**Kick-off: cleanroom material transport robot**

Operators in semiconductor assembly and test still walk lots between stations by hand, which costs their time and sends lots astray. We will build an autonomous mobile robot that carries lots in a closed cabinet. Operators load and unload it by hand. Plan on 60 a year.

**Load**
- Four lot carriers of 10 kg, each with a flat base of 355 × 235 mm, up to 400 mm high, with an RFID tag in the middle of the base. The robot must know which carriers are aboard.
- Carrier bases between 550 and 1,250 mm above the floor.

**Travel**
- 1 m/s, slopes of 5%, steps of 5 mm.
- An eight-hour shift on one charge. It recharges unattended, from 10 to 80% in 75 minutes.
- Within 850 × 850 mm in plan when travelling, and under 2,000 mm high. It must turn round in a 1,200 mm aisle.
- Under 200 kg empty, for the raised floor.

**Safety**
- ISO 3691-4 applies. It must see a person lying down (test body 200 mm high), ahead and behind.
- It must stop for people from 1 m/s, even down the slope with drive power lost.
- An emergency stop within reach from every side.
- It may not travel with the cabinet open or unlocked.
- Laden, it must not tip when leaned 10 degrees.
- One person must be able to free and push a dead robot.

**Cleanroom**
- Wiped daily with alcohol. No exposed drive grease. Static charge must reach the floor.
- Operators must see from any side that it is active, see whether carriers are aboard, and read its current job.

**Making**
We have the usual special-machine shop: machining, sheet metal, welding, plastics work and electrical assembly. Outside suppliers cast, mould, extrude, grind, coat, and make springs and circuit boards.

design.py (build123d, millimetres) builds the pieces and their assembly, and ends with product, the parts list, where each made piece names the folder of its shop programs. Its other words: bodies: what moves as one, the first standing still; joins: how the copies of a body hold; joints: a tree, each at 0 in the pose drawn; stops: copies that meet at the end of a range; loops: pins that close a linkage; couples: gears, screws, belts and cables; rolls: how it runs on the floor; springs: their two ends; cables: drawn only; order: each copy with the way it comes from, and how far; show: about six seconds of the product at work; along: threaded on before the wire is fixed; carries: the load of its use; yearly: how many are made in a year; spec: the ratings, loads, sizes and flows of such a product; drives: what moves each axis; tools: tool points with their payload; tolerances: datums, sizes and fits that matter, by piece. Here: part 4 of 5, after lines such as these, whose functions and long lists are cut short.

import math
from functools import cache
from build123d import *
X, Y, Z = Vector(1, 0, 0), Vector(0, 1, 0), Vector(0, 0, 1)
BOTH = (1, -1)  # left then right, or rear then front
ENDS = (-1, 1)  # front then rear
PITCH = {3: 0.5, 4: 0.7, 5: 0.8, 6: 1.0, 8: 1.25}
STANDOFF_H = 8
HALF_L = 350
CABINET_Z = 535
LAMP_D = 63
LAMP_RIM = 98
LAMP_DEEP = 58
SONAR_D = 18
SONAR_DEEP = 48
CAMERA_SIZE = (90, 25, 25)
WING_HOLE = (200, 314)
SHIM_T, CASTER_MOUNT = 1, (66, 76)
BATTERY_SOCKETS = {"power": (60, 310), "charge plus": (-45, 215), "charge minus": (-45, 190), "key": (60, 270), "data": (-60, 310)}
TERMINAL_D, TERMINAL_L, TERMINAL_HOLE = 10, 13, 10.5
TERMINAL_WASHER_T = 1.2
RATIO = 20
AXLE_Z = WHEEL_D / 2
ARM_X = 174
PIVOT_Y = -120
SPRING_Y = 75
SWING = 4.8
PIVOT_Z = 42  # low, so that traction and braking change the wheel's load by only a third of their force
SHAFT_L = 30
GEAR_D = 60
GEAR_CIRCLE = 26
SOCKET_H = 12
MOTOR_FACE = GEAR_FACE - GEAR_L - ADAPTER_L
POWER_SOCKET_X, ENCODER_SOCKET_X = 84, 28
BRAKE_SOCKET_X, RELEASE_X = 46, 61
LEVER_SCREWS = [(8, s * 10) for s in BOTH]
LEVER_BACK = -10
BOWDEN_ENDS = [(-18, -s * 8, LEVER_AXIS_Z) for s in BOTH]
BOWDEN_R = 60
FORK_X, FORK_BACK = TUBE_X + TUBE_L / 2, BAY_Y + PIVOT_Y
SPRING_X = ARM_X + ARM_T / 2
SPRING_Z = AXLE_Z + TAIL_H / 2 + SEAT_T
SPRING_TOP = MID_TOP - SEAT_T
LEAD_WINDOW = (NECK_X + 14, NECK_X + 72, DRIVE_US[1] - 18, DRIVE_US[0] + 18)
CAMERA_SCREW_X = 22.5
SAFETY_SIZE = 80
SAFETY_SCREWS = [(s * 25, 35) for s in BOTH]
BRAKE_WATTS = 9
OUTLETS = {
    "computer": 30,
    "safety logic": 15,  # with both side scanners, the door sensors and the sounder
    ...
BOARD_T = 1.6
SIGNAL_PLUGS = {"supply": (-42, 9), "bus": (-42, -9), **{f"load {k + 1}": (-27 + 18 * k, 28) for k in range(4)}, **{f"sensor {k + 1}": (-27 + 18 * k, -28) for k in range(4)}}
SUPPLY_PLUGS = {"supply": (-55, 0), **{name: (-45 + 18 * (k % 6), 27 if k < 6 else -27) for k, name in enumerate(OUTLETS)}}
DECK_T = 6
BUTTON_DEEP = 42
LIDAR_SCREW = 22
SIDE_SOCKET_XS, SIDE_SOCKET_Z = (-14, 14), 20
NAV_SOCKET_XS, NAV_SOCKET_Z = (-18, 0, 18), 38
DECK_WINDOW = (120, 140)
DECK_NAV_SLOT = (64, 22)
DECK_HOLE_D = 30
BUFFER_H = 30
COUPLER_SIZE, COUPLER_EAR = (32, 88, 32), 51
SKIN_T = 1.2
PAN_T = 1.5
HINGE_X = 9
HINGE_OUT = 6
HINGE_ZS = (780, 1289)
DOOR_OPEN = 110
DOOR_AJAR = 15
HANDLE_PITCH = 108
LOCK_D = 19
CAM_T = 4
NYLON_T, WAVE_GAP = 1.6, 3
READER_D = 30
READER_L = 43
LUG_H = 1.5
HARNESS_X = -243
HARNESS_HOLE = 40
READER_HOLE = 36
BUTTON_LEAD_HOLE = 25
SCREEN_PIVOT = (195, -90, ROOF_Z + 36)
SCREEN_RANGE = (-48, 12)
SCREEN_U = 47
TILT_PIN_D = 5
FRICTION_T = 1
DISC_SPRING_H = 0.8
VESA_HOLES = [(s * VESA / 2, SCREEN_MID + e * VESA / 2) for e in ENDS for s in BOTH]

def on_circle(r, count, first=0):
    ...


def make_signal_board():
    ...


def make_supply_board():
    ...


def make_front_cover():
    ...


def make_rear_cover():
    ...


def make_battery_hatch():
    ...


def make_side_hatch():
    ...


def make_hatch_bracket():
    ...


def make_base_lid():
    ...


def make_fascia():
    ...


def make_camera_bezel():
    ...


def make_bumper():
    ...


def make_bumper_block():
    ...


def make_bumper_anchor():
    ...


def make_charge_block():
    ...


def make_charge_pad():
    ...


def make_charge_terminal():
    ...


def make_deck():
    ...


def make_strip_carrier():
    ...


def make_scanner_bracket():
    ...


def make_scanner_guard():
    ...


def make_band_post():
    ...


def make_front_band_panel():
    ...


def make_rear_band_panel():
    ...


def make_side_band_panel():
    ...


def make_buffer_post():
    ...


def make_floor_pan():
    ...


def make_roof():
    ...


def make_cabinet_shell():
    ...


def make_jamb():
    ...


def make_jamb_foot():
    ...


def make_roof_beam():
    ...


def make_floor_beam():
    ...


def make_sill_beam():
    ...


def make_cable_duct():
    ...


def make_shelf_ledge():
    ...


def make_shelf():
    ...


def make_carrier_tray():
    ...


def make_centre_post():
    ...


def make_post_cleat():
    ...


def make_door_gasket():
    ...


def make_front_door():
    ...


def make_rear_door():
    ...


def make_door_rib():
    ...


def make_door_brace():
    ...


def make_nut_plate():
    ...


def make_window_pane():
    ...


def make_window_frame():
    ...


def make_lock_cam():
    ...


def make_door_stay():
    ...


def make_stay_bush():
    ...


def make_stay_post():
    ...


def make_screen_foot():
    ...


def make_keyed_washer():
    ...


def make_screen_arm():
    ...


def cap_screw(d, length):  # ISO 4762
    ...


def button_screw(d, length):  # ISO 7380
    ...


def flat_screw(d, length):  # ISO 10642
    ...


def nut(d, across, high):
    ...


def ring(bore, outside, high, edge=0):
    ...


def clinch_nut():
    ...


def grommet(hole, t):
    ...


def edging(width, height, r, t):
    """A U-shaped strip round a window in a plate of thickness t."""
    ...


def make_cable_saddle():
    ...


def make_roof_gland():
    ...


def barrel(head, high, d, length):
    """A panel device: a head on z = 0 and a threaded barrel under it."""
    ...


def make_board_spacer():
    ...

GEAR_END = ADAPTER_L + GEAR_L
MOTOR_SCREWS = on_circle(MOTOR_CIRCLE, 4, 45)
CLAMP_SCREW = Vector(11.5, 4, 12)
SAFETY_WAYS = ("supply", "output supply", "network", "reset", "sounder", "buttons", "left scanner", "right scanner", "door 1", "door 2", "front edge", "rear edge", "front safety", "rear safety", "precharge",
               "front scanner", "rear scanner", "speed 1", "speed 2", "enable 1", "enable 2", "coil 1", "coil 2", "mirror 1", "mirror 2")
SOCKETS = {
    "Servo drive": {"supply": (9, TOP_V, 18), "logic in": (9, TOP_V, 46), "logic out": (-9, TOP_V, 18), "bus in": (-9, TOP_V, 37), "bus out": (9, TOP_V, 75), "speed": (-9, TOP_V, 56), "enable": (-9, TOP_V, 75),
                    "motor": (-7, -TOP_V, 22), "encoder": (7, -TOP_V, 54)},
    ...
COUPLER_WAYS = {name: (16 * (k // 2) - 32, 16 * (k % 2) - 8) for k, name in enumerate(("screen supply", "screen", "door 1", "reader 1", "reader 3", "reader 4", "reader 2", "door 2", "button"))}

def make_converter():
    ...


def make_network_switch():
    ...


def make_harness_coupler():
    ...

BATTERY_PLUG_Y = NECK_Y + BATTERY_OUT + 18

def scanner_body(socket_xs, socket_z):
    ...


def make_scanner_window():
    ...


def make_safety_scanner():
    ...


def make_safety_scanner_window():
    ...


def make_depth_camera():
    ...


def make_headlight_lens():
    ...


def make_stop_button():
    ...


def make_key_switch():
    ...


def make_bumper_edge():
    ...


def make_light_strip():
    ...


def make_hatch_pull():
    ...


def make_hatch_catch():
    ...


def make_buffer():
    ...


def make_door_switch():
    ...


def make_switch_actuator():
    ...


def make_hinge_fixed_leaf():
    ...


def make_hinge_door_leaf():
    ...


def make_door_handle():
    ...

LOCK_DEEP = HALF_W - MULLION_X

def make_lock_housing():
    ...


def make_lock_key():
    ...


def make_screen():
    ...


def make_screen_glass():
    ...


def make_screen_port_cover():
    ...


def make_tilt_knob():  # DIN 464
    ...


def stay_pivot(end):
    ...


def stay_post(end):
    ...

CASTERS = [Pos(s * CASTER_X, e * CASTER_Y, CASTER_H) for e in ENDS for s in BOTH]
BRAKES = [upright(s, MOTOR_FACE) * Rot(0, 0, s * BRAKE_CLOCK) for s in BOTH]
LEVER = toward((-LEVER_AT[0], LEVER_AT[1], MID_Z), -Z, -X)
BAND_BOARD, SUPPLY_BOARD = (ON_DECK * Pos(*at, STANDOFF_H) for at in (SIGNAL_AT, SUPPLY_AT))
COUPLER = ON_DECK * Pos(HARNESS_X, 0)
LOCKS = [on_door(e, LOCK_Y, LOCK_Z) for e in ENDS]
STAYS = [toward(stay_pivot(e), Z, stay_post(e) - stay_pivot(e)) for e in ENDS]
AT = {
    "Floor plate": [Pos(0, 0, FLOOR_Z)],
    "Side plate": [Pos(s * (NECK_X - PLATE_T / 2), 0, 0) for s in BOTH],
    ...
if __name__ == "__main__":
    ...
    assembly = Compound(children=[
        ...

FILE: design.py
        *[place * ring(4.3, 12, SHIM_T) for place in AT["Scanner shim"]],  # Scanner shim
        *[place * button_screw(4, 8) for place in AT["Bracket screw"]],  # Bracket screw
        *[place * make_safety_scanner() for place in AT["Safety scanner"]],  # Safety scanner
        *[place * make_safety_scanner_window() for place in AT["Safety scanner window"]],  # Safety scanner window
        *[place * cap_screw(5, 10) for place in AT["Safety scanner screw"]],  # Safety scanner screw
        *[place * make_depth_camera() for place in AT["Depth camera"]],  # Depth camera
        *[place * cap_screw(3, 6) for place in AT["Camera screw"]],  # Camera screw
        *[place * make_signal_board() for place in AT["Signal board"]],  # Signal board
        *[place * make_supply_board() for place in AT["Supply board"]],  # Supply board
        *[place * make_board_spacer() for place in AT["Board spacer"]],  # Board spacer
        *[place * cap_screw(3, 6) for place in AT["Board screw"]],  # Board screw
        *[place * make_front_cover() for place in AT["Front cover"]],  # Front cover
        *[place * make_rear_cover() for place in AT["Rear cover"]],  # Rear cover
        *[place * clinch_nut() for place in AT["Cover nut"]],  # Cover nut
        *[place * button_screw(4, 8) for place in AT["Cover screw"]],  # Cover screw
        *[place * clinch_nut() for place in AT["Lid nut"]],  # Lid nut
        *[place * make_base_lid() for place in AT["Base lid"]],  # Base lid
        *[place * button_screw(4, 6) for place in AT["Lid screw"]],  # Lid screw
        *[place * make_fascia() for place in AT["Fascia"]],  # Fascia
        *[place * barrel(LAMP_RIM, 3, LAMP_D, LAMP_DEEP) for place in AT["Headlight"]],  # Headlight
        *[place * make_headlight_lens() for place in AT["Headlight lens"]],  # Headlight lens
        *[place * nut(LAMP_D, 75, 8) for place in AT["Headlight nut"]],  # Headlight nut
        *[place * barrel(22, 2, SONAR_D, SONAR_DEEP) for place in AT["Ultrasonic sensor"]],  # Ultrasonic sensor
        *[place * nut(SONAR_D, 24, 4) for place in AT["Sensor nut"]],  # Sensor nut
        *[place * make_camera_bezel() for place in AT["Camera bezel"]],  # Camera bezel
        *[place * make_battery_hatch() for place in AT["Battery hatch"]],  # Battery hatch
        *[place * clinch_nut() for place in AT["Hatch nut"]],  # Hatch nut
        *[place * button_screw(4, 6) for place in AT["Hatch screw"]],  # Hatch screw
        *[place * make_charge_block() for place in AT["Charge block"]],  # Charge block
        *[place * clinch_nut() for place in AT["Charge block nut"]],  # Charge block nut
        *[place * button_screw(4, 16) for place in AT["Charge block screw, thread lock"]],  # Charge block screw, thread lock
        *[place * make_charge_pad() for place in AT["Charge pad"]],  # Charge pad
        *[place * button_screw(4, 10) for place in AT["Pad screw, thread lock"]],  # Pad screw, thread lock
        *[place * make_charge_terminal() for place in AT["Charge terminal"]],  # Charge terminal
        *[place * ring(5.3, TERMINAL_D, LUG_H) for place in AT["Charge lug"]],  # Charge lug
        *[place * ring(5.3, 11, TERMINAL_WASHER_T) for place in AT["Terminal washer"]],  # Terminal washer
        *[place * cap_screw(5, 20) for place in AT["Terminal screw"]],  # Terminal screw
        *[place * make_key_switch() for place in AT["Key switch"]],  # Key switch
        *[place * nut(22, 27, 4) for place in AT["Key switch nut"]],  # Key switch nut
        *[place * make_side_hatch() for place in AT["Side hatch"]],  # Side hatch
        *[place * make_hatch_pull() for place in AT["Hatch pull"]],  # Hatch pull
        *[place * make_hatch_bracket() for place in AT["Hatch bracket"]],  # Hatch bracket
        *[place * button_screw(4, 8) for place in AT["Hatch bracket screw"]],  # Hatch bracket screw
        *[place * button_screw(4, 8) for place in AT["Side hatch screw, thread lock"]],  # Side hatch screw, thread lock
        *[place * make_hatch_catch() for place in AT["Hatch catch"]],  # Hatch catch
        *[place * button_screw(4, 10) for place in AT["Catch screw"]],  # Catch screw
        *[place * make_bumper() for place in AT["Bumper"]],  # Bumper
        *[place * make_bumper_edge() for place in AT["Bumper edge"]],  # Bumper edge
        *[place * make_bumper_anchor() for place in AT["Bumper anchor"]],  # Bumper anchor
        *[place * button_screw(5, 20) for place in AT["Anchor screw, thread lock"]],  # Anchor screw, thread lock
        *[place * make_bumper_block() for place in AT["Bumper block"]],  # Bumper block
        *[place * cap_screw(6, 35) for place in AT["Bumper screw"]],  # Bumper screw
        *[place * button_screw(6, 12) for place in AT["Bumper block screw"]],  # Bumper block screw
        *[place * make_deck() for place in AT["Deck"]],  # Deck
        *[place * edging(*DECK_WINDOW, 20, DECK_T) for place in AT["Deck edging"]],  # Deck edging
        *[place * edging(*DECK_NAV_SLOT, 8, DECK_T) for place in AT["Scanner lead edging"]],  # Scanner lead edging
        *[place * grommet(DECK_HOLE_D, DECK_T) for place in AT["Deck grommet"]],  # Deck grommet
        *[place * cap_screw(6, 12) for place in AT["Deck screw"]],  # Deck screw
        *[place * make_band_post() for place in AT["Band post"]],  # Band post
        *[place * button_screw(6, 16) for place in AT["Band post screw"]],  # Band post screw
        *[place * make_front_band_panel() for place in AT["Front band panel"]],  # Front band panel
        *[place * make_rear_band_panel() for place in AT["Rear band panel"]],  # Rear band panel
        *[place * make_side_band_panel() for place in AT["Side band panel"]],  # Side band panel
        *[place * button_screw(4, 8) for place in AT["End panel screw"]],  # End panel screw
        *[place * button_screw(4, 8) for place in AT["Side panel screw"]],  # Side panel screw
        *[place * barrel(50, 10, 12, 16) for place in AT["Antenna"]],  # Antenna
        *[place * nut(12, 17, 4) for place in AT["Antenna nut"]],  # Antenna nut
        *[place * make_strip_carrier() for place in AT["Strip carrier"]],  # Strip carrier
        *[place * button_screw(4, 6) for place in AT["Carrier screw"]],  # Carrier screw
        *[place * make_light_strip() for place in AT["Light strip"]],  # Light strip
        *[place * make_scanner_bracket() for place in AT["Scanner bracket"]],  # Scanner bracket
        *[place * make_scanner_guard() for place in AT["Scanner guard"]],  # Scanner guard
        *[place * button_screw(4, 8) for place in AT["Scanner bracket screw"]],  # Scanner bracket screw
        *[place * scanner_body(SIDE_SOCKET_XS, SIDE_SOCKET_Z) for place in AT["Side scanner"]],  # Side scanner
        *[place * make_scanner_window() for place in AT["Side scanner window"]],  # Side scanner window
        *[place * button_screw(4, 10) for place in AT["Side scanner screw"]],  # Side scanner screw
        *[place * scanner_body(NAV_SOCKET_XS, NAV_SOCKET_Z) for place in AT["Navigation scanner"]],  # Navigation scanner
        *[place * make_scanner_window() for place in AT["Navigation scanner window"]],  # Navigation scanner window
        *[place * cap_screw(4, 12) for place in AT["Navigation scanner screw"]],  # Navigation scanner screw
        *[place * make_converter() for place in AT["Converter"]],  # Converter
        *[place * make_network_switch() for place in AT["Network switch"]],  # Network switch
        *[place * make_harness_coupler() for place in AT["Harness coupler"]],  # Harness coupler
        *[place * button_screw(4, 8) for place in AT["Unit screw"]],  # Unit screw
        *[place * make_buffer_post() for place in AT["Buffer post"]],  # Buffer post
        *[place * button_screw(8, 16) for place in AT["Buffer post screw"]],  # Buffer post screw
        *[place * make_buffer() for place in AT["Buffer"]],  # Buffer
        *[place * cap_screw(8, 10) for place in AT["Buffer screw"]],  # Buffer screw
        *[place * make_floor_pan() for place in AT["Floor pan"]],  # Floor pan
        *[place * make_floor_beam() for place in AT["Floor beam"]],  # Floor beam
        *[place * make_cabinet_shell() for place in AT["Cabinet shell"]],  # Cabinet shell
        *[place * make_roof() for place in AT["Roof"]],  # Roof
        *[place * make_sill_beam() for place in AT["Sill beam"]],  # Sill beam
        *[place * make_jamb() for place in AT["Jamb"]],  # Jamb
        *[place * make_jamb_foot() for place in AT["Jamb foot"]],  # Jamb foot
        *[place * make_roof_beam() for place in AT["Roof beam"]],  # Roof beam
        *[place * make_cable_duct() for place in AT["Cable duct"]],  # Cable duct
        *[place * make_shelf_ledge() for place in AT["Shelf ledge"]],  # Shelf ledge
        *[place * make_post_cleat() for place in AT["Post cleat"]],  # Post cleat
        *[place * make_stay_post() for place in AT["Stay post"]],  # Stay post
        *[place * grommet(HARNESS_HOLE, PAN_T) for place in AT["Harness grommet"]],  # Harness grommet
        *[place * grommet(READER_HOLE, SKIN_T) for place in AT["Reader lead grommet"]],  # Reader lead grommet
        *[place * grommet(BUTTON_LEAD_HOLE, SKIN_T) for place in AT["Button lead grommet"]],  # Button lead grommet
        *[place * clinch_nut() for place in AT["Earth nut"]],  # Earth nut
        *[place * ring(4.3, 9, LUG_H) for place in AT["Earth lug"]],  # Earth lug
        *[place * button_screw(4, 6) for place in AT["Earth screw"]],  # Earth screw
        *[place * make_cable_saddle() for place in AT["Cable saddle"]],  # Cable saddle
        *[place * make_cable_saddle() for place in AT["Wall saddle"]],  # Wall saddle
        *[place * make_cable_saddle() for place in AT["Door saddle"]],  # Door saddle
        *[place * make_roof_gland() for place in AT["Roof gland"]],  # Roof gland
        *[place * nut(20, 24, 4) for place in AT["Gland nut"]],  # Gland nut
        *[place * make_door_switch() for place in AT["Door switch"]],  # Door switch
        *[place * cap_screw(3, 16) for place in AT["Switch screw"]],  # Switch screw
        *[place * make_switch_actuator() for place in AT["Switch actuator"]],  # Switch actuator
        *[place * cap_screw(3, 12) for place in AT["Actuator screw, thread lock"]],  # Actuator screw, thread lock
        *[place * make_stop_button() for place in AT["Emergency stop button"]],  # Emergency stop button
        *[place * barrel(29, 8, 22, BUTTON_DEEP) for place in AT["Reset button"]],  # Reset button
        *[place * barrel(29, 8, 22, BUTTON_DEEP) for place in AT["Sounder"]],  # Sounder
        *[place * nut(22, 27, 4) for place in AT["Button nut"]],  # Button nut
        *[place * make_shelf() for place in AT["Shelf"]],  # Shelf
        *[place * button_screw(4, 8) for place in AT["Shelf screw"]],  # Shelf screw
        *[place * clinch_nut() for place in AT["Ledge nut"]],  # Ledge nut
        *[place * clinch_nut() for place in AT["Shelf nut"]],  # Shelf nut
        *[place * make_carrier_tray() for place in AT["Carrier tray"]],  # Carrier tray
        *[place * clinch_nut() for place in AT["Tray nut"]],  # Tray nut
        *[place * button_screw(4, 16) for place in AT["Tray screw, thread lock"]],  # Tray screw, thread lock
        *[place * barrel(36, 4, READER_D, READER_L) for place in AT["Tag reader"]],  # Tag reader
        *[place * nut(READER_D, 36, 5) for place in AT["Reader nut"]],  # Reader nut
        *[place * make_centre_post() for place in AT["Centre post"]],  # Centre post
        *[place * flat_screw(4, 10) for place in AT["Post screw"]],  # Post screw
        *[place * make_door_gasket() for place in AT["Door gasket"]],  # Door gasket
        *[place * make_front_door() for place in AT["Front door"]],  # Front door
        *[place * make_rear_door() for place in AT["Rear door"]],  # Rear door
        *[place * make_door_rib() for place in AT["Door rib"]],  # Door rib
        *[place * make_door_brace() for place in AT["Door brace"]],  # Door brace
        *[place * clinch_nut() for place in AT["Rib nut"]],  # Rib nut
        *[place * make_window_pane() for place in AT["Window pane"]],  # Window pane
        *[place * make_window_frame() for place in AT["Window frame"]],  # Window frame
        *[place * ring(0, 4, 15) for place in AT["Window stud"]],  # Window stud
        *[place * nut(4, 7, 5) for place in AT["Window nut"]],  # Window nut
        *[place * make_door_handle() for place in AT["Door handle"]],  # Door handle
        *[place * button_screw(5, 10) for place in AT["Handle screw"]],  # Handle screw
        *[place * make_lock_housing() for place in AT["Lock housing"]],  # Lock housing
        *[place * nut(LOCK_D, 22, 4) for place in AT["Lock nut"]],  # Lock nut
        *[place * make_lock_key() for place in AT["Lock key"]],  # Lock key
        *[place * make_lock_cam() for place in AT["Lock cam"]],  # Lock cam
        *[place * ring(4.3, 12, 1) for place in AT["Cam washer"]],  # Cam washer
        *[place * button_screw(4, 10) for place in AT["Cam screw, thread lock"]],  # Cam screw, thread lock
        *[place * make_hinge_fixed_leaf() for place in AT["Hinge fixed leaf"]],  # Hinge fixed leaf
        *[place * make_hinge_door_leaf() for place in AT["Hinge door leaf"]],  # Hinge door leaf
        *[place * make_nut_plate() for place in AT["Shell nut plate"]],  # Shell nut plate
        *[place * make_nut_plate() for place in AT["Door nut plate"]],  # Door nut plate
        *[place * flat_screw(4, 10) for place in AT["Shell hinge screw"]],  # Shell hinge screw
        *[place * flat_screw(4, 10) for place in AT["Door hinge screw"]],  # Door hinge screw
        *[place * make_door_stay() for place in AT["Door stay"]],  # Door stay
        *[place * make_stay_bush() for place in AT["Stay bush"]],  # Stay bush
        *[place * ring(4.3, 12, 1) for place in AT["Stay washer"]],  # Stay washer
        *[place * button_screw(4, 16) for place in AT["Stay pivot screw, thread lock"]],  # Stay pivot screw, thread lock
        *[place * ring(8.4, 16, NYLON_T) for place in AT["Stay friction washer"]],  # Stay friction washer
        *[place * ring(8.4, 14, WAVE_GAP) for place in AT["Stay wave washer"]],  # Stay wave washer
        *[place * ring(4.3, 16, 1) for place in AT["Stay post washer"]],  # Stay post washer
        *[place * button_screw(4, 10) for place in AT["Stay post screw, thread lock"]],  # Stay post screw, thread lock
        *[place * make_screen_foot() for place in AT["Screen foot"]],  # Screen foot
        *[place * ring(0, TILT_PIN_D, 18, 0.5) for place in AT["Tilt pin"]],  # Tilt pin
        *[place * ring(6.4, 17, FRICTION_T) for place in AT["Friction washer"]],  # Friction washer
        *[place * make_keyed_washer() for place in AT["Keyed washer"]],  # Keyed washer
        *[place * ring(6.2, 12.5, DISC_SPRING_H) for place in AT["Disc spring"]],  # Disc spring
        *[place * cap_screw(6, 16) for place in AT["Foot screw"]],  # Foot screw
        *[place * make_screen_arm() for place in AT["Screen arm"]],  # Screen arm
        *[place * make_tilt_knob() for place in AT["Tilt knob"]],  # Tilt knob
        *[place * make_screen() for place in AT["Screen"]],  # Screen
        *[place * make_screen_glass() for place in AT["Screen glass"]],  # Screen glass
        *[place * make_screen_port_cover() for place in AT["Screen port cover"]],  # Screen port cover
        *[place * button_screw(4, 10) for place in AT["Screen screw, thread lock"]],  # Screen screw, thread lock
    ])


# What each piece is
def made(folder, material, finish=None, **more):
    return {"folder": folder, "material": material, "finish": finish or material, **more}


def standard(name, finish="stainless steel"):
    return {"bought": name, "finish": finish}


def hardened(name, finish="stainless steel"):  # clinch nuts and studs of the hardened kind that is sold for stainless sheet, to 90 HRB
    return {**standard(name, finish), "material": "hardened stainless steel 420"}


def bought(name, grams, finish, threads=(), **more):
    return {"bought": name, "grams": grams, "finish": finish, **({"threads": threads} if threads else {}), **more}


def taps(d, mouths, way, depth):
    return [{"male": False, "d": d, "pitch": PITCH[d], "from": Vector(mouth), "to": Vector(mouth) + way * depth} for mouth in mouths]


def thread(d, pitch, z0, z1, male=True):
    return [{"male": male, "d": d, "pitch": pitch, "from": [0, 0, z0], "to": [0, 0, z1]}]


def panel_nut(d, pitch, high, grams):
    return bought(f"panel nut M{d}x{pitch}", grams, "nickel", thread(d, pitch, 0, high, male=False))


def rubber(name, grams):
    return bought(name, grams, "black rubber", material="rubber EPDM")


STAINLESS, FREE_STAINLESS, COVER_STEEL = "stainless steel 304", "stainless steel 303", "stainless steel 430"
ALUMINIUM, SHEET_ALUMINIUM, ACETAL = "aluminium 6061-T6", "aluminium 5052-H32", "acetal (POM)"
POLYCARBONATE = "PC"
POLISHED, BRUSHED, BLACK, ANODISED = "polished stainless steel", "brushed stainless steel", "#141418 paint", "black anodised"
CASTER = "swivel castor 75x25, plate fitting, dissipative polyurethane, 100 kg"
TYRE = "press-on tyre 150x50, conductive polyurethane cast on a steel band"
WHEEL_BEARING = "sealed ball bearing 6814-2RS 70x90x10"
GEARBOX = "planetary gearbox, frame 60, two stages, 20:1, 44 N m"
MOTOR = "brushless servo motor, frame 60, 48 V 400 W 1.27 N m 3000 rpm, with a safety encoder and a spring-applied brake 0.5 N m, 24 V 9 W, with cable release"
RELEASE = "over-centre release lever for two Bowden cables, with detent and position switch"
SCANNER = "laser scanner 270 degrees with safety-related field outputs, one plug for supply and outputs, 24 V 4 W"
NAV_SCANNER = "laser scanner 270 degrees with safety-related field outputs, 24 V 4 W"
SAFETY_SCANNER = "safety laser scanner, 24 V 6 W"
HEADLIGHT = "LED lamp 24 V 3 W, panel mount"
LOCK = "quarter-turn cam lock 19 x 30 with key, stops and detents"
HINGE = "stainless butt hinge 90 x 46"
MONITOR = "10 inch touch monitor 24 V 8 W, VESA 75"
SCANNER_TAPS = taps(4, [(s * LIDAR_SCREW, 0, 0) for s in BOTH], Z, 10)

PIECES = {
    "Floor plate": made("floor_plate", STAINLESS),
    "Side plate": made("side_plate", STAINLESS),
    "Bulkhead": made("bulkhead", STAINLESS),
    "Battery shelf": made("battery_shelf", STAINLESS),
    "Battery guide": made("battery_guide", STAINLESS),
    "Wheel roof": made("wheel_roof", STAINLESS),
    "Caster plate": made("caster_plate", STAINLESS),
    "Top frame": made("top_frame", STAINLESS),
    "Caster mount": bought(CASTER, 170, "zinc steel"),
    "Caster fork": bought(CASTER, 210, "zinc steel"),
    "Caster wheel": bought(CASTER, 150, "#202022 plastic"),
    "Caster shim": made("caster_shim", STAINLESS),
    "Caster screw, thread lock": standard("ISO7380 M6x10"),
    "Drive arm": made("drive_arm", ALUMINIUM),
    "Pivot tube": made("pivot_tube", FREE_STAINLESS),
    "Pivot bush": bought("dry flanged plain bush 12x14x12, polymer", 1, "#c9c39a plastic", material="PA6"),
    "Pivot fork": made("pivot_fork", ALUMINIUM),
    "Pivot pin": made("pivot_pin", FREE_STAINLESS),
    "Pin clip": standard("DIN6799 9"),
    "Fork dowel": standard("ISO2338 5x10"),
    "Fork screw, thread lock": standard("ISO4762 M6x16"),
    "Stop pin": made("stop_pin", FREE_STAINLESS),
    "Stop sleeve": bought("polyurethane buffer sleeve 12x20x16, 90 Shore A", 4, "black rubber", material="rubber PU"),
    "Stop screw, thread lock": standard("ISO4762 M6x25"),
    "Spindle": made("spindle", FREE_STAINLESS),
    "Spindle screw, thread lock": standard("ISO4762 M6x25"),
    "Wheel hub": made("wheel_hub", ALUMINIUM, ANODISED),
    "Tyre": bought(TYRE, 310, "black rubber"),
    "Tyre band": bought(TYRE, 380, "blackened steel", material="mild steel S235"),
    "Hub seal": bought("shaft lip seal 75x90x8 NBR", 22, "black rubber", material="rubber NBR"),
    "Wheel bearing inner ring": bought(WHEEL_BEARING, 62, "steel"),
    "Wheel bearing outer ring": bought(WHEEL_BEARING, 72, "steel"),
    "Inner spacer": made("inner_spacer", ALUMINIUM),
    "Outer spacer": made("outer_spacer", ALUMINIUM),
    "Bearing shim": made("bearing_shim", STAINLESS),
    "Bearing wave spring": bought("crest-to-crest wave spring for a 90 bore, 9 free, 450 N at 5", 30, "steel"),
    "Bearing retainer": made("bearing_retainer", STAINLESS),
    "Gearbox screw, thread lock": standard("ISO10642 M5x30"),
    "Drive flange": made("drive_flange", FREE_STAINLESS),
    "Coupling bush": bought("collared polyurethane coupling bush 6x14x8, 80 Shore A", 1.4, "black rubber", material="rubber PU"),
    "Shaft washer": bought("extra large washer ISO 7094 M5", 3.6, "stainless steel"),
    "Shaft screw, thread lock": standard("ISO7380 M5x12"),
    "Wheel cap": made("wheel_cap", ALUMINIUM, ANODISED),
    "Coupling pin": standard("ISO2338 6x18"),
    "Cap O-ring": {"bought": "ORING 87x1.5"},
    "Cap screw, thread lock": standard("ISO7380 M5x16"),
    "Gearbox housing": bought(GEARBOX, 650, "blackened steel", taps(4, MOTOR_SCREWS, Z, 12) + taps(5, [(x, y, GEAR_END) for x, y in on_circle(GEAR_CIRCLE, 4, 45)], -Z, 11)),
    "Gearbox output": bought(GEARBOX, 370, "steel", taps(5, [(0, 0, GEAR_END + SHAFT_L)], -Z, 12.5)),
    "Gearbox input": bought(GEARBOX, 80, "steel", taps(4, [CLAMP_SCREW - Y * 4.75], -Y, 12)),
    "Motor stator": bought(MOTOR, 950, "black paint"),
    "Motor rotor": bought(MOTOR, 400, "steel"),
    "Motor brake": bought(MOTOR, 380, "zinc steel"),
    "Motor encoder": bought(MOTOR, 70, "black plastic"),
    "Motor screw, thread lock": standard("ISO4762 M4x16"),
    "Clamp screw": standard("ISO4762 M4x12"),
    "Spring": made("spring", "spring steel", "zinc steel"),
    "Spring seat": made("spring_seat", ALUMINIUM),
    "Seat screw, thread lock": standard("ISO4762 M6x16"),
    "Spring plate": made("spring_plate", STAINLESS),
    "Spring plate screw, thread lock": standard("ISO4017 M5x50"),
    "Brake release base": bought(RELEASE, 130, "zinc steel", taps(4, LEVER_SCREWS, Z, 10)),
    "Brake release lever": bought(RELEASE, 32, "#c0281e paint"),
    "Brake release screw": standard("ISO7380 M4x12"),
    "Power panel": made("power_panel", ALUMINIUM),
    "Computer panel": made("computer_panel", ALUMINIUM),
    "Panel screw": standard("ISO4762 M4x10"),
    "Servo drive": bought("servo drive 48 V, 10 A rated, 25 A peak, with 24 V logic supply, safe torque off, encoder pass-through and CAN", 380, "dark grey paint"),
    "Power rail": bought("DIN rail 35x7.5, 160 long", 53, "zinc steel"),
    "Contactor": bought("DC contactor 48 V 50 A with mirror contact, economised coil 24 V 2 W with suppressor, rail clip", 420, "light grey plastic"),
    "Precharge relay": bought("precharge relay 48 V 5 A with a resistor of 22 ohm, coil 24 V 0.5 W, rail clip", 110, "light grey plastic"),
    "Main breaker": bought("two-pole DC circuit breaker 48 V 32 A, rail clip", 240, "white plastic"),
    "Branch breaker": bought("DC circuit breaker 48 V 6 A, one pole and return, rail clip", 120, "white plastic"),
    "Rail end stop": bought("snap-on end stop for DIN rail", 8, "light grey plastic", material="PA6"),
    "Computer": bought("fanless computer 24 V 30 W with CAN and RS-485", 900, "aluminium"),
    "Safety rail": bought("DIN rail 35x7.5, 106 long", 35, "zinc steel"),
    "Safety controller": bought("modular safety controller 24 V 5 W with speed monitor, brake outputs and Ethernet, rail clip", 560, "yellow plastic"),
    "Drive screw": standard("ISO7380 M4x8"),
    "Computer screw": standard("ISO7380 M4x8"),
    "Rail screw": standard("ISO7380 M4x6"),
    "Battery": bought("LiFePO4 battery 48 V 36 Ah with BMS protection, thermistors, fuse and switched charge port for 30 A", 17000, "#24456e paint"),
    "Battery screw": standard("ISO4762 M4x8"),
    "Wing grommet": rubber("rubber grommet for a 36 hole in 4 mm", 6),
    "Bay edging": rubber("edge protector for 4 mm, 440 long", 9),
    "Motor lead edging": rubber("edge protector for 4 mm, 255 long", 5),
    "Sensor bracket": made("sensor_bracket", STAINLESS),
    "Rear scanner bracket": made("rear_scanner_bracket", STAINLESS),
    "Scanner shim": bought("shim washer 4.3x12x1, from a set in steps of 0.1", 0.8, "stainless steel"),
    "Bracket screw": standard("ISO7380 M4x8"),
    "Safety scanner": bought(SAFETY_SCANNER, 600, "#1c1c1e plastic", taps(5, [(x, SAFETY_SIZE / 2, z) for x, z in SAFETY_SCREWS], -Y, 10)),
    "Safety scanner window": bought(SAFETY_SCANNER, 200, "#2a1a14 plastic"),
    "Safety scanner screw": standard("ISO4762 M5x10"),
    "Depth camera": bought("stereo depth camera, USB 5 V 2 W", 72, "#202022 plastic", taps(3, [(s * CAMERA_SCREW_X, 0, -CAMERA_SIZE[2] / 2) for s in BOTH], Z, 6)),
    "Camera screw": standard("ISO4762 M3x6"),
    "Signal board": made("signal_board", "FR4"),
    "Supply board": made("supply_board", "FR4"),
    "Board spacer": bought("hexagon spacer M3x8, male and female", 2, "brass", taps(3, [(0, 0, STANDOFF_H)], -Z, 6) + thread(3, 0.5, 0, -5)),
    "Board screw": standard("ISO4762 M3x6"),
    "Front cover": made("front_cover", COVER_STEEL, POLISHED),
    "Rear cover": made("rear_cover", COVER_STEEL, POLISHED),
    "Cover nut": hardened("CLINCH M4"),
    "Cover screw": standard("ISO7380 M4x8"),
    "Lid nut": hardened("CLINCH M4"),
    "Base lid": made("base_lid", COVER_STEEL, POLISHED),
    "Lid screw": standard("ISO7380 M4x6"),
    "Fascia": made("fascia", ACETAL, "#151517 plastic"),
    "Headlight": bought(HEADLIGHT, 210, "black paint", thread(LAMP_D, 1.5, 0, 1 - LAMP_DEEP)),
    "Headlight lens": bought(HEADLIGHT, 25, "#ffffff plastic"),
    "Headlight nut": panel_nut(LAMP_D, 1.5, 8, 30),
    "Ultrasonic sensor": bought("ultrasonic sensor M18, 24 V 0.5 W, RS-485", 35, "black plastic", thread(SONAR_D, 1, 0, 1 - SONAR_DEEP)),
    "Sensor nut": panel_nut(SONAR_D, 1, 4, 7),
    "Camera bezel": made("camera_bezel", POLYCARBONATE, "#151517 plastic"),
    "Battery hatch": made("battery_hatch", COVER_STEEL, POLISHED),
    "Hatch nut": hardened("CLINCH M4"),
    "Hatch screw": standard("ISO7380 M4x6"),
    "Charge block": made("charge_block", ACETAL, "#151517 plastic"),
    "Charge block nut": hardened("CLINCH M4"),
    "Charge block screw, thread lock": standard("ISO7380 M4x16"),
    "Charge pad": made("charge_pad", "copper", "nickel"),
    "Pad screw, thread lock": standard("ISO7380 M4x10"),
    "Charge terminal": made("charge_terminal", "copper", "nickel"),
    "Charge lug": bought("ring terminal M5 for 4 mm2, tinned copper", 0.7, "nickel"),
    "Terminal washer": bought("conical spring washer DIN 6796 M5", 0.7, "stainless steel"),
    "Terminal screw": standard("ISO4762 M5x20"),
    "Key switch": bought("key switch 22 mm, 48 V 1 A", 60, "black plastic", thread(22, 1, 0, -41)),
    "Key switch nut": panel_nut(22, 1, 4, 8),
    "Side hatch": made("side_hatch", COVER_STEEL, POLISHED),
    "Hatch pull": bought("snap-in flush pull 90x34 with finger lip, and two sleeved screw holes in its floor", 20, "#151517 plastic", material="PA6-GF30"),
    "Hatch bracket": made("hatch_bracket", STAINLESS),
    "Hatch bracket screw": standard("ISO7380 M4x8"),
    "Side hatch screw, thread lock": standard("ISO7380 M4x8", "blackened steel"),
    "Hatch catch": bought("magnet catch 15 N", 28, "black plastic"),

    "Catch screw": standard("ISO7380 M4x10"),
    "Bumper": made("bumper", STAINLESS),
    "Bumper edge": bought("safety switching edge 27x18 with two active corners, 3 to switch and 9 of overtravel, 690 long, self-adhesive, 24 V", 290, "#8b8b88 plastic", material="rubber EPDM"),
    "Bumper anchor": made("bumper_anchor", ALUMINIUM),
    "Anchor screw, thread lock": standard("ISO7380 M5x20"),
    "Bumper block": made("bumper_block", ALUMINIUM),
    "Bumper screw": standard("ISO4762 M6x35"),
    "Bumper block screw": standard("ISO7380 M6x12"),
    "Deck": made("deck", ALUMINIUM),
    "Deck edging": rubber("edge protector for 6 mm, 485 long", 11),
    "Scanner lead edging": rubber("edge protector for 6 mm, 160 long", 3),
    "Deck grommet": rubber("rubber grommet for a 30 hole in 6 mm", 5),
    "Deck screw": standard("ISO4762 M6x12"),
    "Band post": made("band_post", ALUMINIUM),
    "Band post screw": standard("ISO7380 M6x16"),
    "Front band panel": made("front_band_panel", SHEET_ALUMINIUM, BLACK),
    "Rear band panel": made("rear_band_panel", SHEET_ALUMINIUM, BLACK),
    "Side band panel": made("side_band_panel", SHEET_ALUMINIUM, BLACK),
    "End panel screw": standard("ISO7380 M4x8"),
    "Side panel screw": standard("ISO7380 M4x8"),
    "Antenna": bought("dual-band puck antenna, M12 stud", 45, "black plastic", thread(12, 1, 0, -15)),
    "Antenna nut": panel_nut(12, 1, 4, 4),
    "Strip carrier": made("strip_carrier", SHEET_ALUMINIUM, BLACK),
    "Carrier screw": standard("ISO7380 M4x6"),
    "Light strip": bought("amber LED strip in a silicone diffuser 34x10, self-adhesive, 24 V 3 W", 150, "#ffb347 plastic"),
    "Scanner bracket": made("scanner_bracket", STAINLESS),
    "Scanner guard": made("scanner_guard", STAINLESS),
    "Scanner bracket screw": standard("ISO7380 M4x8"),
    "Side scanner": bought(SCANNER, 180, "#7f8c98 paint", SCANNER_TAPS),
    "Side scanner window": bought(SCANNER, 70, "#101012 plastic"),
    "Side scanner screw": standard("ISO7380 M4x10"),
    "Navigation scanner": bought(NAV_SCANNER, 180, "#7f8c98 paint", SCANNER_TAPS),
    "Navigation scanner window": bought(NAV_SCANNER, 70, "#101012 plastic"),
    "Navigation scanner screw": standard("ISO4762 M4x12"),
    "Converter": bought("isolated DC-DC converter 48 V to 24 V, 200 W", 600, "aluminium"),
    "Network switch": bought("Ethernet switch with wireless client, 24 V 8 W", 420, "dark grey paint"),
    "Harness coupler": bought("feed-through block with nine pairs of keyed sockets", 150, "black plastic"),
    "Unit screw": standard("ISO7380 M4x8"),
    "Buffer post": made("buffer_post", ALUMINIUM),
    "Buffer post screw": standard("ISO7380 M8x16"),
    "Buffer": bought("rubber-metal vibration mount 40x30, M8 stud and M8 socket", 75, "black rubber", taps(8, [(0, 0, BUFFER_H)], -Z, 10) + thread(8, 1.25, 0, -12)),
    "Buffer screw": standard("ISO4762 M8x10"),
    "Floor pan": made("floor_pan", STAINLESS, BRUSHED),
    "Floor beam": made("floor_beam", STAINLESS),
    "Cabinet shell": made("cabinet_shell", STAINLESS, BRUSHED, inside=BLACK),
    "Roof": made("roof", STAINLESS, BRUSHED),
    "Sill beam": made("sill_beam", STAINLESS),
    "Jamb": made("jamb", STAINLESS),
    "Jamb foot": made("jamb_foot", STAINLESS),
    "Roof beam": made("roof_beam", STAINLESS),
    "Cable duct": made("cable_duct", STAINLESS),
    "Shelf ledge": made("shelf_ledge", STAINLESS),
    "Post cleat": made("post_cleat", STAINLESS),
    "Stay post": made("stay_post", STAINLESS),
    "Harness grommet": rubber("rubber grommet for a 40 hole in 1.5 mm", 6),
    "Reader lead grommet": rubber("rubber grommet for a 36 hole in 1.2 mm", 5),
    "Button lead grommet": rubber("rubber grommet for a 25 hole in 1.2 mm", 3),
    "Earth nut": hardened("CLINCH M4"),
    "Earth lug": bought("ring terminal M4 with serrated washer", 0.6, "nickel"),
    "Earth screw": standard("ISO7380 M4x6"),
    **{name: bought("self-adhesive wire saddle, 27 high", 2, "black plastic", material="PA6") for name in ("Cable saddle", "Wall saddle", "Door saddle")},
    "Roof gland": bought("cable gland M20 with a two-hole seal", 9, "black plastic", thread(20, 1.5, 0, -8), material="PA6"),
    "Gland nut": panel_nut(20, 1.5, 4, 6),
    "Door switch": bought("coded RFID safety sensor, assured on within 10 mm and off beyond 18, 24 V 0.5 W", 30, "black plastic"),
    "Switch screw": standard("ISO4762 M3x16"),
    "Switch actuator": bought("coded RFID tag for the safety sensor, 25x14x8", 5, "yellow plastic"),
    "Actuator screw, thread lock": standard("ISO4762 M3x12"),
    "Emergency stop button": bought("emergency stop button 22 mm, twist release, two break contacts 24 V 3 A", 55, "#c0281e plastic", thread(22, 1, 0, -41)),
    "Reset button": bought("illuminated push button 22 mm, one make contact, 24 V", 35, "#2f5fa8 plastic", thread(22, 1, 0, 1 - BUTTON_DEEP)),
    "Sounder": bought("panel buzzer 22 mm, 24 V 0.5 W, 80 dB", 25, "black plastic", thread(22, 1, 0, 1 - BUTTON_DEEP)),
    "Button nut": panel_nut(22, 1, 4, 8),
    "Shelf": made("shelf", SHEET_ALUMINIUM, BLACK),
    "Shelf screw": standard("ISO7380 M4x8"),
    "Ledge nut": hardened("CLINCH M4"),
    "Shelf nut": standard("CLINCH M4"),
    "Carrier tray": made("carrier_tray", ACETAL, "#151517 plastic"),
    "Tray nut": standard("CLINCH M4"),
    "Tray screw, thread lock": standard("ISO7380 M4x16"),
    "Tag reader": bought("RFID tag reader M30, 24 V 1 W, RS-485", 95, "#2f5fa8 plastic", thread(READER_D, 1.5, 0, 1 - READER_L)),
    "Reader nut": panel_nut(READER_D, 1.5, 5, 17),
    "Centre post": made("centre_post", STAINLESS),
    "Post screw": standard("ISO10642 M4x10"),
    "Door gasket": made("door_gasket", "foam", "black foam"),
    "Front door": made("front_door", STAINLESS, BRUSHED, inside=BLACK),
    "Rear door": made("rear_door", STAINLESS, BRUSHED, inside=BLACK),
    "Door rib": made("door_rib", STAINLESS),
    "Door brace": made("door_brace", STAINLESS),
    "Rib nut": hardened("CLINCH M4"),
    "Window pane": made("window_pane", POLYCARBONATE, "#16161c plastic"),
    "Window frame": made("window_frame", SHEET_ALUMINIUM),
    "Window stud": hardened("STUD M4x15", BRUSHED),
    "Window nut": standard("ISO10511 M4"),
    "Door handle": bought("bow handle 12 x 108, M5", 48, "#e6e6e6 paint", taps(5, [(e * HANDLE_PITCH / 2, 0, 0) for e in ENDS], Z, 12)),
    "Handle screw": standard("ISO7380 M5x10"),
    "Lock housing": bought(LOCK, 30, "chrome", thread(LOCK_D, 1, 0, 0.2 - LOCK_DEEP)),
    "Lock nut": panel_nut(LOCK_D, 1, 4, 5),
    "Lock key": bought(LOCK, 30, "chrome", taps(4, [(0, 0, 0.1 - LOCK_DEEP - CAM_T)], Z, 9.9)),
    "Lock cam": made("lock_cam", STAINLESS),
    "Cam washer": bought("large washer ISO 7093 M4", 1, "stainless steel"),
    "Cam screw, thread lock": standard("ISO7380 M4x10"),
    "Hinge fixed leaf": bought(HINGE, 85, "stainless steel"),
    "Hinge door leaf": bought(HINGE, 65, "stainless steel"),
    "Shell nut plate": made("nut_plate", STAINLESS),
    "Door nut plate": made("nut_plate", STAINLESS),
    "Shell hinge screw": standard("ISO10642 M4x10"),
    "Door hinge screw": standard("ISO10642 M4x10"),
    "Door stay": made("door_stay", ALUMINIUM),
    "Stay bush": made("stay_bush", "brass C360"),
    "Stay washer": bought("large washer ISO 7093 M4", 1, "stainless steel"),
    "Stay pivot screw, thread lock": standard("ISO7380 M4x16"),
    "Stay friction washer": {"bought": "NYLON M8"},
    "Stay wave washer": bought("crest-to-crest wave spring for an 8 shaft, 5 free, 90 N at 3, solid at 2", 1, "stainless steel"),
    "Stay post washer": bought("large washer 4.3x16x1", 1.5, "stainless steel"),
    "Stay post screw, thread lock": standard("ISO7380 M4x10"),
    "Screen foot": made("screen_foot", ALUMINIUM, ANODISED),
    "Tilt pin": standard("ISO2338 5x18"),
    "Friction washer": bought("fibre friction washer 6.4x17x1", 0.3, "black plastic"),
    "Keyed washer": made("keyed_washer", STAINLESS),
    "Disc spring": bought("disc spring DIN 2093 A 12.5, 1.0 free, 600 N at 0.8", 0.5, "stainless steel"),
    "Foot screw": standard("ISO4762 M6x16"),
    "Screen arm": made("screen_arm", SHEET_ALUMINIUM, BLACK),
    "Tilt knob": bought("knurled thumb screw DIN 464 M6x20", 30, "stainless steel", thread(6, 1, 0, -20)),
    "Screen": bought(MONITOR, 850, "aluminium", taps(4, [(SCREEN_U, y, v) for y, v in VESA_HOLES], X, 7)),
    "Screen glass": bought(MONITOR, 140, "#0b0b10 plastic"),
    "Screen port cover": bought(MONITOR, 2, "black plastic"),
    "Screen screw, thread lock": standard("ISO7380 M4x10"),
}


def every(*names):
    return [f"{name}-{k + 1}" for name in names for k in range(len(AT[name]))]


def share(k, *names, of=2):
    """The k-th of equal shares of the copies: one side's, one end's, one caster's."""
    return [copy for name in names for copy in every(name)[k * len(AT[name]) // of:(k + 1) * len(AT[name]) // of]]


def one(name, k=0):
    return f"{name}-{k + 1}"


SIDES = list(enumerate(zip(BOTH, ("left", "right"))))
DOORS = list(enumerate(zip(ENDS, ("front", "rear"), ("Front door-1", "Rear door-1"))))
CASTER_NAMES = [f"{end} {side} caster" for end in ("front", "rear") for side in ("left", "right")]

# At each wheel: 1.27 N m through 20:1 at 90%; the drive's current limit keeps the peak to the gearbox's 44 N m.
# The drives are limited to 1 m/s, of the 1.18 that 3000 rpm would give, and the safety controller trips at 1.05.
WHEEL_RATED, WHEEL_PEAK, WHEEL_SPEED = round(1.27 * RATIO * 0.9, 1), 44, round(math.degrees(1000 / AXLE_Z))
# The torque is for steps and slopes: on a dry floor a tyre passes 27 N m forward and 17 in reverse, which takes the laden robot over an edge of 7 mm from rest.
# The drives ramp at 0.5 m/s2, and at 1 m/s2 in a protective stop, which needs a friction of 0.24. The brakes alone, 10 N m a wheel, give 1.3 m/s2 laden and 1.6 empty, with all casters down.
# At full speed the scanners' protective fields reach 1100 mm beyond the bumper. That covers the response time and the ramp, or the brakes alone down a slope of 5%.
# From the battery over a shift: the outlets through the converter at 90%, with the brakes open and 54 W of traction for half of the time. Eight hours take 82% of its 1728 Wh.
MEAN_WATTS = round((sum(OUTLETS.values()) - BRAKE_WATTS) / 0.9 + 54 / 2)

# What moves as one, and how
bodies, joints, stops, couples, loops, springs, drives = {"frame": every("Floor plate")}, [], [], [], [], [], []


def hinge(name, on, moves, copies, at, axis, **more):
    bodies[moves] = copies
    joints.append({"name": name, "type": "hinge", "on": on, "moves": moves, "at": at, "axis": axis, **more})


for k, (s, side) in SIDES:
    arm, centre = f"{side} arm", (s * ARM_X, 0, AXLE_Z)
    hinge(f"{side} suspension", "frame", arm, share(k, "Drive arm", "Pivot tube", "Pivot bush", "Stop pin", "Stop sleeve", "Stop screw, thread lock", "Spindle", "Spindle screw, thread lock", "Wheel bearing inner ring", "Inner spacer", "Bearing shim",
          "Bearing retainer", "Gearbox screw, thread lock", "Gearbox housing", "Motor stator", "Motor brake", "Motor encoder", "Motor screw, thread lock") + [one("Spring seat", 2 * k), one("Seat screw, thread lock", 2 * k)],
          (s * FORK_X, PIVOT_Y, PIVOT_Z), X, range=[-SWING, SWING])
    hinge(f"{side} wheel", arm, f"{side} wheel", share(k, "Wheel hub", "Tyre", "Tyre band", "Hub seal", "Wheel bearing outer ring", "Outer spacer", "Bearing wave spring", "Wheel cap", "Coupling pin", "Cap O-ring", "Cap screw, thread lock",
          "Drive flange", "Coupling bush", "Shaft washer", "Shaft screw, thread lock", "Gearbox output"), centre, X)
    hinge(f"{side} rotor", arm, f"{side} rotor", share(k, "Motor rotor", "Gearbox input", "Clamp screw"), centre, X)
    couples.append({"follows": f"{side} rotor", "drive": f"{side} wheel", "ratio": RATIO, "between": share(k, "Gearbox input", "Gearbox output"), "unit": True})
    drives.append({"joint": f"{side} wheel", "by": share(k, "Motor stator", "Motor rotor"), "rated": WHEEL_RATED, "peak": WHEEL_PEAK, "speed": WHEEL_SPEED, "brake": True})
    stops += [{"joint": f"{side} suspension", "at": end * SWING, "between": share(k, "Stop sleeve", "Side plate")} for end in ENDS]
    springs.append({"copy": one("Spring", k), "from": [arm, (s * SPRING_X, SPRING_Y, SPRING_Z)], "to": ["frame", (s * SPRING_X, SPRING_Y, SPRING_TOP)]})

hinge("brake release", "frame", "brake release", every("Brake release lever"), AT["Brake release lever"][0].position, Y, range=[0, 90], holds_by=every("Brake release lever", "Brake release base"))

for k, name in enumerate(CASTER_NAMES):
    hinge(f"{name} swivel", "frame", f"{name} fork", [one("Caster fork", k)], CASTERS[k].position, Z)
    hinge(f"{name} wheel", f"{name} fork", f"{name} wheel", [one("Caster wheel", k)], AT["Caster wheel"][k].position, X)

for k, (e, end, leaf) in DOORS:
    ajar, name = DOOR_AJAR * (e > 0), f"{end} door"
    hinge(name, "frame", name, [leaf] + share(k, "Door rib", "Door brace", "Rib nut", "Window pane", "Window frame", "Window stud", "Window nut", "Door handle", "Handle screw", "Lock housing", "Lock nut", "Hinge door leaf", "Door nut plate",
          "Door hinge screw", "Stay bush", "Stay washer", "Stay pivot screw, thread lock") + [one("Earth lug", 2 * k + 3), one("Earth screw", 2 * k + 3)], (HINGE_X, e * (HALF_L + HINGE_OUT), HINGE_ZS[0]), e * Z,
          range=[-ajar, DOOR_OPEN - ajar], holds_by=[one("Stay friction washer", 2 * k + 1), one("Door stay", k)], **({} if ajar else {"after": {"front lock": -90}}))
    hinge(f"{end} lock", name, f"{end} lock", share(k, "Lock key", "Lock cam", "Cam washer", "Cam screw, thread lock", "Switch actuator", "Actuator screw, thread lock"), LOCKS[k].position, LOCKS[k].z_axis.direction,
          range=[0, 90] if ajar else [-90, 0], holds_by=share(k, "Lock key", "Lock housing"))
    hinge(f"{end} stay", name, f"{end} stay", share(k, "Door stay"), stay_pivot(e), Z)
    loops.append({"type": "slot", "between": [f"{end} stay", "frame"], "at": stay_post(e), "axis": Z, "along": STAYS[k].x_axis.direction})
    # shut, the door presses a third into its gasket, and the lock's cam holds it there
    stops += [{"joint": name, "at": -ajar, "between": [leaf, "Door gasket-1"]}, {"joint": name, "at": DOOR_OPEN - ajar, "between": share(k, "Door stay", "Stay post")}]
bodies["rear door"] += ["Emergency stop button-3", "Button nut-3", *every("Door saddle")]

hinge("screen tilt", "frame", "screen", every("Screen arm", "Screen", "Screen glass", "Screen port cover", "Screen screw, thread lock"), SCREEN_PIVOT, Y, range=SCREEN_RANGE, holds_by=["Friction washer-1", "Screen arm-1"])
stops += [{"joint": "screen tilt", "at": end, "between": ["Screen arm-1", "Tilt pin-1"]} for end in SCREEN_RANGE]


def joined(kind, firsts, seconds):
    """Joins each first copy to a second one; the firsts are shared out evenly."""
    firsts, seconds = (every(names) if isinstance(names, str) else names for names in (firsts, seconds))
    return [[first, seconds[k * len(seconds) // len(firsts)], kind] for k, first in enumerate(firsts)]


def crossed(kind, firsts, seconds):
    return [[first, second, kind] for first in every(firsts) for second in every(seconds)]


LEAVES, END_COVERS = every("Front door", "Rear door"), every("Front cover", "Rear cover")
joins = [
    # TIG fillets on the chassis and the side scanners' brackets
    *joined("weld", "Side plate", "Floor plate"), *crossed("weld", "Bulkhead", "Side plate"), *joined("weld", "Bulkhead", "Floor plate"),
    *joined("weld", "Wheel roof", "Side plate"), *crossed("weld", "Wheel roof", "Bulkhead"), *joined("weld", "Caster plate", "Bulkhead"), *joined("weld", "Caster plate", every("Side plate") * 2),
    *joined("weld", "Bulkhead", "Battery shelf"), *joined("weld", "Battery guide", "Battery shelf"), *joined("weld", every("Side plate", "Bulkhead"), "Top frame"),
    *joined("weld", "Scanner guard", "Scanner bracket"),
    # spot welds and TIG stitches on the cabinet and doors
    *joined("weld", every("Floor beam", "Sill beam", "Jamb foot") + ["Post cleat-1"], "Floor pan"), *joined("weld", "Jamb", "Jamb foot"),
    *joined("weld", every("Roof beam", "Jamb"), "Roof"), *joined("weld", every("Stay post") + ["Post cleat-2"], "Roof beam"),
    *joined("weld", every("Floor pan", "Roof", "Jamb", "Cable duct", "Shelf ledge"), "Cabinet shell"), *joined("weld", "Door rib", LEAVES), *joined("weld", "Door brace", LEAVES), *joined("weld", "Door rib", "Door brace"),
    *joined("weld", "Shell nut plate", "Cabinet shell"), *joined("weld", "Door nut plate", LEAVES),
    # press fits
    *joined("press", "Pivot tube", "Drive arm"), *joined("press", "Pivot bush", "Pivot tube"), *joined("press", "Fork dowel", "Pivot fork"), *joined("press", "Tilt pin", "Screen foot"),
    *joined("press", "Tyre band", "Wheel hub"), *joined("press", "Hub seal", "Wheel hub"), *joined("press", "Wheel bearing outer ring", "Wheel hub"),
    *joined("press", "Coupling pin", "Wheel cap"), *joined("press", "Coupling bush", "Drive flange"),
    *joined("glue", "Tyre", "Tyre band"),  # cast and bonded on by its maker
    *joined("glue", "Headlight lens", "Headlight"),  # one bought lamp, whose maker fixes its lens
    *joined("glue", "Stop sleeve", "Stop pin"),  # contact adhesive
    *joined("clamp", "Gearbox input", "Motor rotor"),  # the input's slit hub
    # clinch nuts and studs
    *joined("press", "Cover nut", END_COVERS), *joined("press", "Lid nut", END_COVERS), *joined("press", every("Hatch nut", "Charge block nut"), "Rear cover"),
    *joined("press", "Rib nut", every("Door rib")[1::2]), *joined("press", "Shelf nut", "Shelf"), *joined("press", "Tray nut", "Shelf"), *joined("press", "Window stud", LEAVES),
    *joined("press", "Ledge nut", "Shelf ledge"), *joined("press", "Earth nut", every("Sill beam", "Jamb")),
    # clips and magnets
    *joined("snap", every("Contactor", "Precharge relay", "Main breaker", "Branch breaker"), "Power rail"), *joined("snap", "Rail end stop", every("Power rail", "Safety rail")), *joined("snap", "Safety controller", "Safety rail"), *joined("snap", "Hatch pull", "Side hatch"),
    *joined("magnet", "Hatch catch", "Side hatch"),  # the bulkheads carry the hatch's weight
    # adhesive tape
    *joined("glue", "Camera bezel", "Front cover"), *joined("glue", "Bumper edge", "Bumper"), *joined("glue", "Light strip", "Strip carrier"), *joined("glue", "Door gasket", "Centre post"),
    *joined("glue", "Cable saddle", "Roof"), *joined("glue", "Wall saddle", "Cabinet shell"), *joined("glue", "Door saddle", "Rear door"),
]

# Supply and stop circuit
#   48 V from the battery (BMS, fuse, key switch) through the 32 A main breaker, on 4 mm2 cores:
#     through both contactors in series to the two servo drives, 25 A peak each; each drive feeds its motor and reads its encoder.
#     The precharge relay bridges the second contactor through 22 ohm, 2.2 A at most, until the drives' links are charged; only then does that contactor close.
#     Through the 6 A branch breaker to the converter, 4 A. The charge pads reach the battery's switched port on 4 mm2 cores, 30 A.
#   24 V, 8 A from the converter to the supply board, whose fused outlets are listed in OUTLETS. The drives' logic stays on with the contactors open, so the encoders go on counting.
#   Front signal board: both headlights and four ultrasonic sensors. Band signal board: four light strips and four tag readers. Both talk RS-485 to the computer.
#   Computer: CAN to the drives and the battery, USB to the camera, one cable to the screen, Ethernet through the switch to six scanners, the safety controller and the antenna.
#   Safety controller, inputs: three stop buttons in one chain of two channels, the reset button, both bumper edges, both door sensors, all six scanners,
#     each wheel's safety encoder through its drive, both contactors' mirror contacts, and the release lever's switch.
#     Outputs: both contactors' coils, the precharge relay, both drives' enables, both brakes (24 V, 0.4 A each, with no other feed), the side scanners' supply, the scanners' choice of field, and the sounder.
#     The front and rear scanners' low fans and the side scanners' curtains, which reach the floor 71 outside each flank, meet at all four corners. The navigation scanners watch above them.
#     Each side scanner's guard hangs in its blind sector, and leaves the curtain whole.
#     In a turn on the spot the curtain leads the bumper's steel by 11 degrees, and the robot stops within 9 from its 45 degrees a second. The switching edges wrap the corners.
#     It chooses the fields by speed and direction, and holds the robot to 0.1 m/s while they are cut back for docking: it then stops within 9 mm, inside the edges' travel.
#     A field or an unlocked door: the drives ramp down, then the enables and the brakes' feed drop; the contactors stay closed.
#     A stop button, an edge or a fault: enables, brakes and contactors drop at once. Only the reset button clears that, and only if both mirror contacts have closed.
#     The sounder warns before each start and while reversing. The lever behind the right hatch frees both brakes without power, and the robot then can't drive.
#   Static charge: the trays' screws and the centre post bond the shelves to the cabinet. Straps bond both doors to it, and it to the deck.
#     Springs, bearings and conductive tyres lead on to the floor.
#   All of the cabinet's leads part at the harness coupler, behind the right band panel. Cable ties are left out
cables = []
WINDOW_LEVEL, NECK_LEVEL, BAND_LEVEL, RISER_X, RISER_Y = 326, 385, 508, 110, -128


def cable(d, finish, *legs, last="frame", on_last=0, radius=None):
    """A cable along straight legs, bent at the radius or at 3.3 diameters. Its last corners may ride on another body."""
    points = [Vector(point) for leg in legs for point in (leg if isinstance(leg, list) else [leg])]
    points = [b for a, b in zip([None, *points], points) if a is None or (b - a).length > 0.01]
    ways = [(b - a).normalized() for a, b in zip(points, points[1:])]
    through, r = [["frame", points[0], ways[0]]], radius or 3.3 * d
    for k, (corner, before, after) in enumerate(zip(points[1:], ways, ways[1:])):
        half, body = math.radians(before.get_angle(after)) / 2, last if k >= len(points) - 1 - on_last else "frame"
        if half > 0.01:
            middle = corner + (after - before).normalized() * r * (1 / math.cos(half) - 1)
            through += [[body, corner - before * r * math.tan(half), before], [body, middle, (before + after).normalized()], [body, corner + after * r * math.tan(half), after]]
    cables.append({"d": d, "finish": finish, "through": through + [[last, points[-1], ways[-1]]]})


def pair(d, apart, *legs):
    """A red and a black core side by side."""
    points = [Vector(point) for leg in legs for point in (leg if isinstance(leg, list) else [leg])]
    for s, finish in zip(BOTH, ("red rubber", "black rubber")):
        cable(d, finish, [point + Vector(apart) * s for point in points])


def plug(unit, name, k=0):
    return (AT[unit][k] * Pos(SOCKETS[unit][name])).position


def header(board, name):
    return (board * Pos(*(SUPPLY_PLUGS if board is SUPPLY_BOARD else SIGNAL_PLUGS)[name], BOARD_T)).position


def above(point, z):
    return Vector(point.X, point.Y, z)


def rise(point, z):
    return [point, above(point, z)]


def drop(point, z=BAND_LEVEL):
    return [above(point, z), point]


def riser(point, lane, level=WINDOW_LEVEL):
    """From a plug in a side bay, through the side plate's window and up into the neck."""
    x = math.copysign(RISER_X, point.X)
    return [*rise(point, level), (x, lane, level), (x, lane, NECK_LEVEL)]


def from_controller(name):
    k = SAFETY_WAYS.index(name)
    return riser(plug("Safety controller", name), 82 - 3 * k, WINDOW_LEVEL + 4 * BOTH[k % 2])


def to_controller(name, x, y, level):
    """From the band, down through the deck to the safety controller."""
    return [*from_controller(name), *through_deck(x, y, level)][::-1]


def through_deck(x, y, z=BAND_LEVEL):
    return [(x, y, NECK_LEVEL), (x, y, z)]


def from_front(x):
    """From the front bay, over the battery's nose and up through the deck."""
    return [(x, -190, 305), (x, RISER_Y, 305), (x, RISER_Y, NECK_LEVEL), *through_deck(x / 2, -55)]


def through_wing(side, end, u, v, target):
    """From an end bay, through a grommet to a plug in a side bay."""
    x, z = side * WING_HOLE[0] + u, WING_HOLE[1] + v
    return [(x, end * 200, z), (x, end * 120, z), *drop(target, z)]


def battery_plug(name, out=30):
    x, z = BATTERY_SOCKETS[name]
    return [(x, BATTERY_PLUG_Y, z), (x, BATTERY_PLUG_Y + out, z)]


def to_coupler(name, u, v, z):
    """Down the duct and through the floor pan's grommet."""
    y, row = COUPLER_WAYS[name]
    socket = (COUPLER * Pos(row, y, COUPLER_SIZE[2] + 4)).position
    return [(HARNESS_X + u, v, z), (HARNESS_X + u, v, CABINET_Z), *drop(socket, socket.Z + 14)]


def from_coupler(name, level):
    y, row = COUPLER_WAYS[name]
    socket = (COUPLER * Pos(COUPLER_SIZE[0] / 2 + 4, y, COUPLER_SIZE[2] / 2 - row)).position
    return [socket, socket + X * 20, above(socket + X * 70, level)]


def to_brake(k, x, y):
    """Into a brake's socket at x from the middle plane, along its axis from as far forward as y."""
    socket, way = (BRAKES[k] * Pos(0, GEAR_D / 2 + SOCKET_H, x - MOTOR_FACE)).position, BRAKES[k].y_axis.direction
    return [socket + way * (y - socket.Y) / way.Y, socket]


def outlet(name, level=BAND_LEVEL):
    return drop(header(SUPPLY_BOARD, name), level)


POWER, SIGNAL, NETWORK, SAFETY, MOTOR_LEAD, EARTH = "black rubber", "grey rubber", "#2f8f5b plastic", "#d8b400 plastic", "#e06a10 plastic", "#7fb520 plastic"
ACROSS = (1.6, 1.6, 0)
BREAKER_IN = plug("Main breaker", "in")
pair(4, (2.2, 0, 0), battery_plug("power", 32), (WING_HOLE[0], 200, WING_HOLE[1]), (WING_HOLE[0], 134, WING_HOLE[1]), drop(BREAKER_IN, WING_HOLE[1]))
pair(4, ACROSS, rise(plug("Main breaker", "out 1"), 308), drop(plug("Contactor", "in"), 308))
pair(4, ACROSS, rise(plug("Contactor", "out 1"), 308), drop(plug("Contactor", "in", 1), 308))
pair(4, ACROSS, rise(plug("Contactor", "out 1", 1), 310), drop(plug("Servo drive", "supply"), 310))
pair(4, ACROSS, rise(plug("Contactor", "out 2", 1), 317), drop(plug("Servo drive", "supply", 1), 317))
pair(2, ACROSS, rise(plug("Contactor", "out 2"), 302), drop(plug("Precharge relay", "in"), 302))
pair(2, ACROSS, rise(plug("Precharge relay", "out"), 302), drop(plug("Contactor", "tap", 1), 302))
pair(3, ACROSS, rise(plug("Main breaker", "out 2"), 304), drop(plug("Branch breaker", "in"), 304))
pair(3, ACROSS, riser(plug("Branch breaker", "out"), 76), through_deck(45, 45), drop(plug("Converter", "in")))
pair(3, ACROSS, rise(plug("Converter", "out"), 500), drop(header(SUPPLY_BOARD, "supply"), 500))
for at, name, finish in zip(AT["Charge lug"], ("charge plus", "charge minus"), ("red rubber", POWER)):
    lug, way = (at * Pos(0, 0, LUG_H / 2)).position + X * TERMINAL_D / 2, battery_plug(name, 40)
    cable(4, finish, lug, lug + X * 15, (lug.X + 70, *way[1][1:]), way[::-1])
key = (AT["Key switch"][0] * Pos(0, 0, -BUTTON_DEEP)).position
cable(3, SIGNAL, key, key - Y * 30, battery_plug("key")[::-1])
cable(4, SIGNAL, battery_plug("data", 32), through_wing(-1, 1, 5, 6, plug("Computer", "battery")))

for k, (s, side) in SIDES:
    for name, d, finish, x in (("motor", 6, MOTOR_LEAD, POWER_SOCKET_X), ("encoder", 5, NETWORK, ENCODER_SOCKET_X)):
        start, socket, level = plug("Servo drive", name, k), Vector(s * x, 0, AXLE_Z + GEAR_D / 2 + SOCKET_H), 142
        cable(d, finish, rise(start, level), (socket.X, start.Y, level), drop(socket, level), last=f"{side} arm", on_last=2)
    start, y = plug("Safety controller", f"brake {k + 1}"), LEAD_WINDOW[3] - 32 - 5 * k
    way = to_brake(k, BRAKE_SOCKET_X, y)
    cable(3, SAFETY, rise(start, 187), (start.X, y, 187), (start.X, y, 134), above(way[0], 134), way, last=f"{side} arm", on_last=2)
    start = (LEVER * Pos(BOWDEN_ENDS[k])).position
    cable(4, POWER, start, to_brake(k, RELEASE_X, start.Y), last=f"{side} arm", on_last=1, radius=BOWDEN_R)  # Bowden cable
    for name, unit, lane in (("enable", "Servo drive", -62 - 28 * k), ("speed", "Servo drive", -56 - 28 * k), ("coil", "Contactor", 55 - 40 * k), ("mirror", "Contactor", 61 - 40 * k)):
        cable(3, SAFETY, from_controller(f"{name} {k + 1}"), riser(plug(unit, name, k), lane)[::-1])
cable(3, SAFETY, from_controller("precharge"), riser(plug("Precharge relay", "coil"), -17)[::-1])
start = (LEVER * Pos(LEVER_BACK, 0, 14)).position
cable(3, SAFETY, start, rise(start + X * 12, 183), drop(plug("Safety controller", "release"), 183))
cable(4, SIGNAL, riser(plug("Computer", "drive bus"), -5), riser(plug("Servo drive", "bus in"), -50)[::-1])
cable(3, SIGNAL, rise(plug("Servo drive", "bus out"), 310), drop(plug("Servo drive", "bus in", 1), 310))
cable(4, POWER, riser(plug("Servo drive", "logic in"), -36), through_deck(46, -36), outlet("drive logic"))
cable(3, POWER, rise(plug("Servo drive", "logic out"), 305), drop(plug("Servo drive", "logic in", 1), 305))
cable(4, POWER, riser(plug("Computer", "supply"), 4), through_deck(-48, -12), outlet("computer"))
cable(4, POWER, from_controller("supply"), through_deck(-48, 12), outlet("safety logic"))
cable(4, POWER, from_controller("output supply"), through_deck(-42, 6), outlet("safety outputs"))
cable(5, NETWORK, from_controller("network"), through_deck(-48, 56), drop(plug("Network switch", "controller")))
cable(5, NETWORK, riser(plug("Computer", "network"), -28), through_deck(-30, -18), drop(plug("Network switch", "computer")))
cable(4, SIGNAL, riser(plug("Computer", "band bus"), -88), through_deck(-44, -40), drop(header(BAND_BOARD, "bus")))
cable(3, POWER, rise(header(SUPPLY_BOARD, "band signals"), 495), drop(header(BAND_BOARD, "supply"), 495))
cable(3, POWER, rise(header(SUPPLY_BOARD, "network"), 500), drop(plug("Network switch", "supply"), 500))
antenna = (AT["Antenna"][0] * Pos(0, 0, -16)).position
cable(3, POWER, antenna, antenna - Y * 12, (0, 305, 500), drop(plug("Network switch", "antenna"), 500))
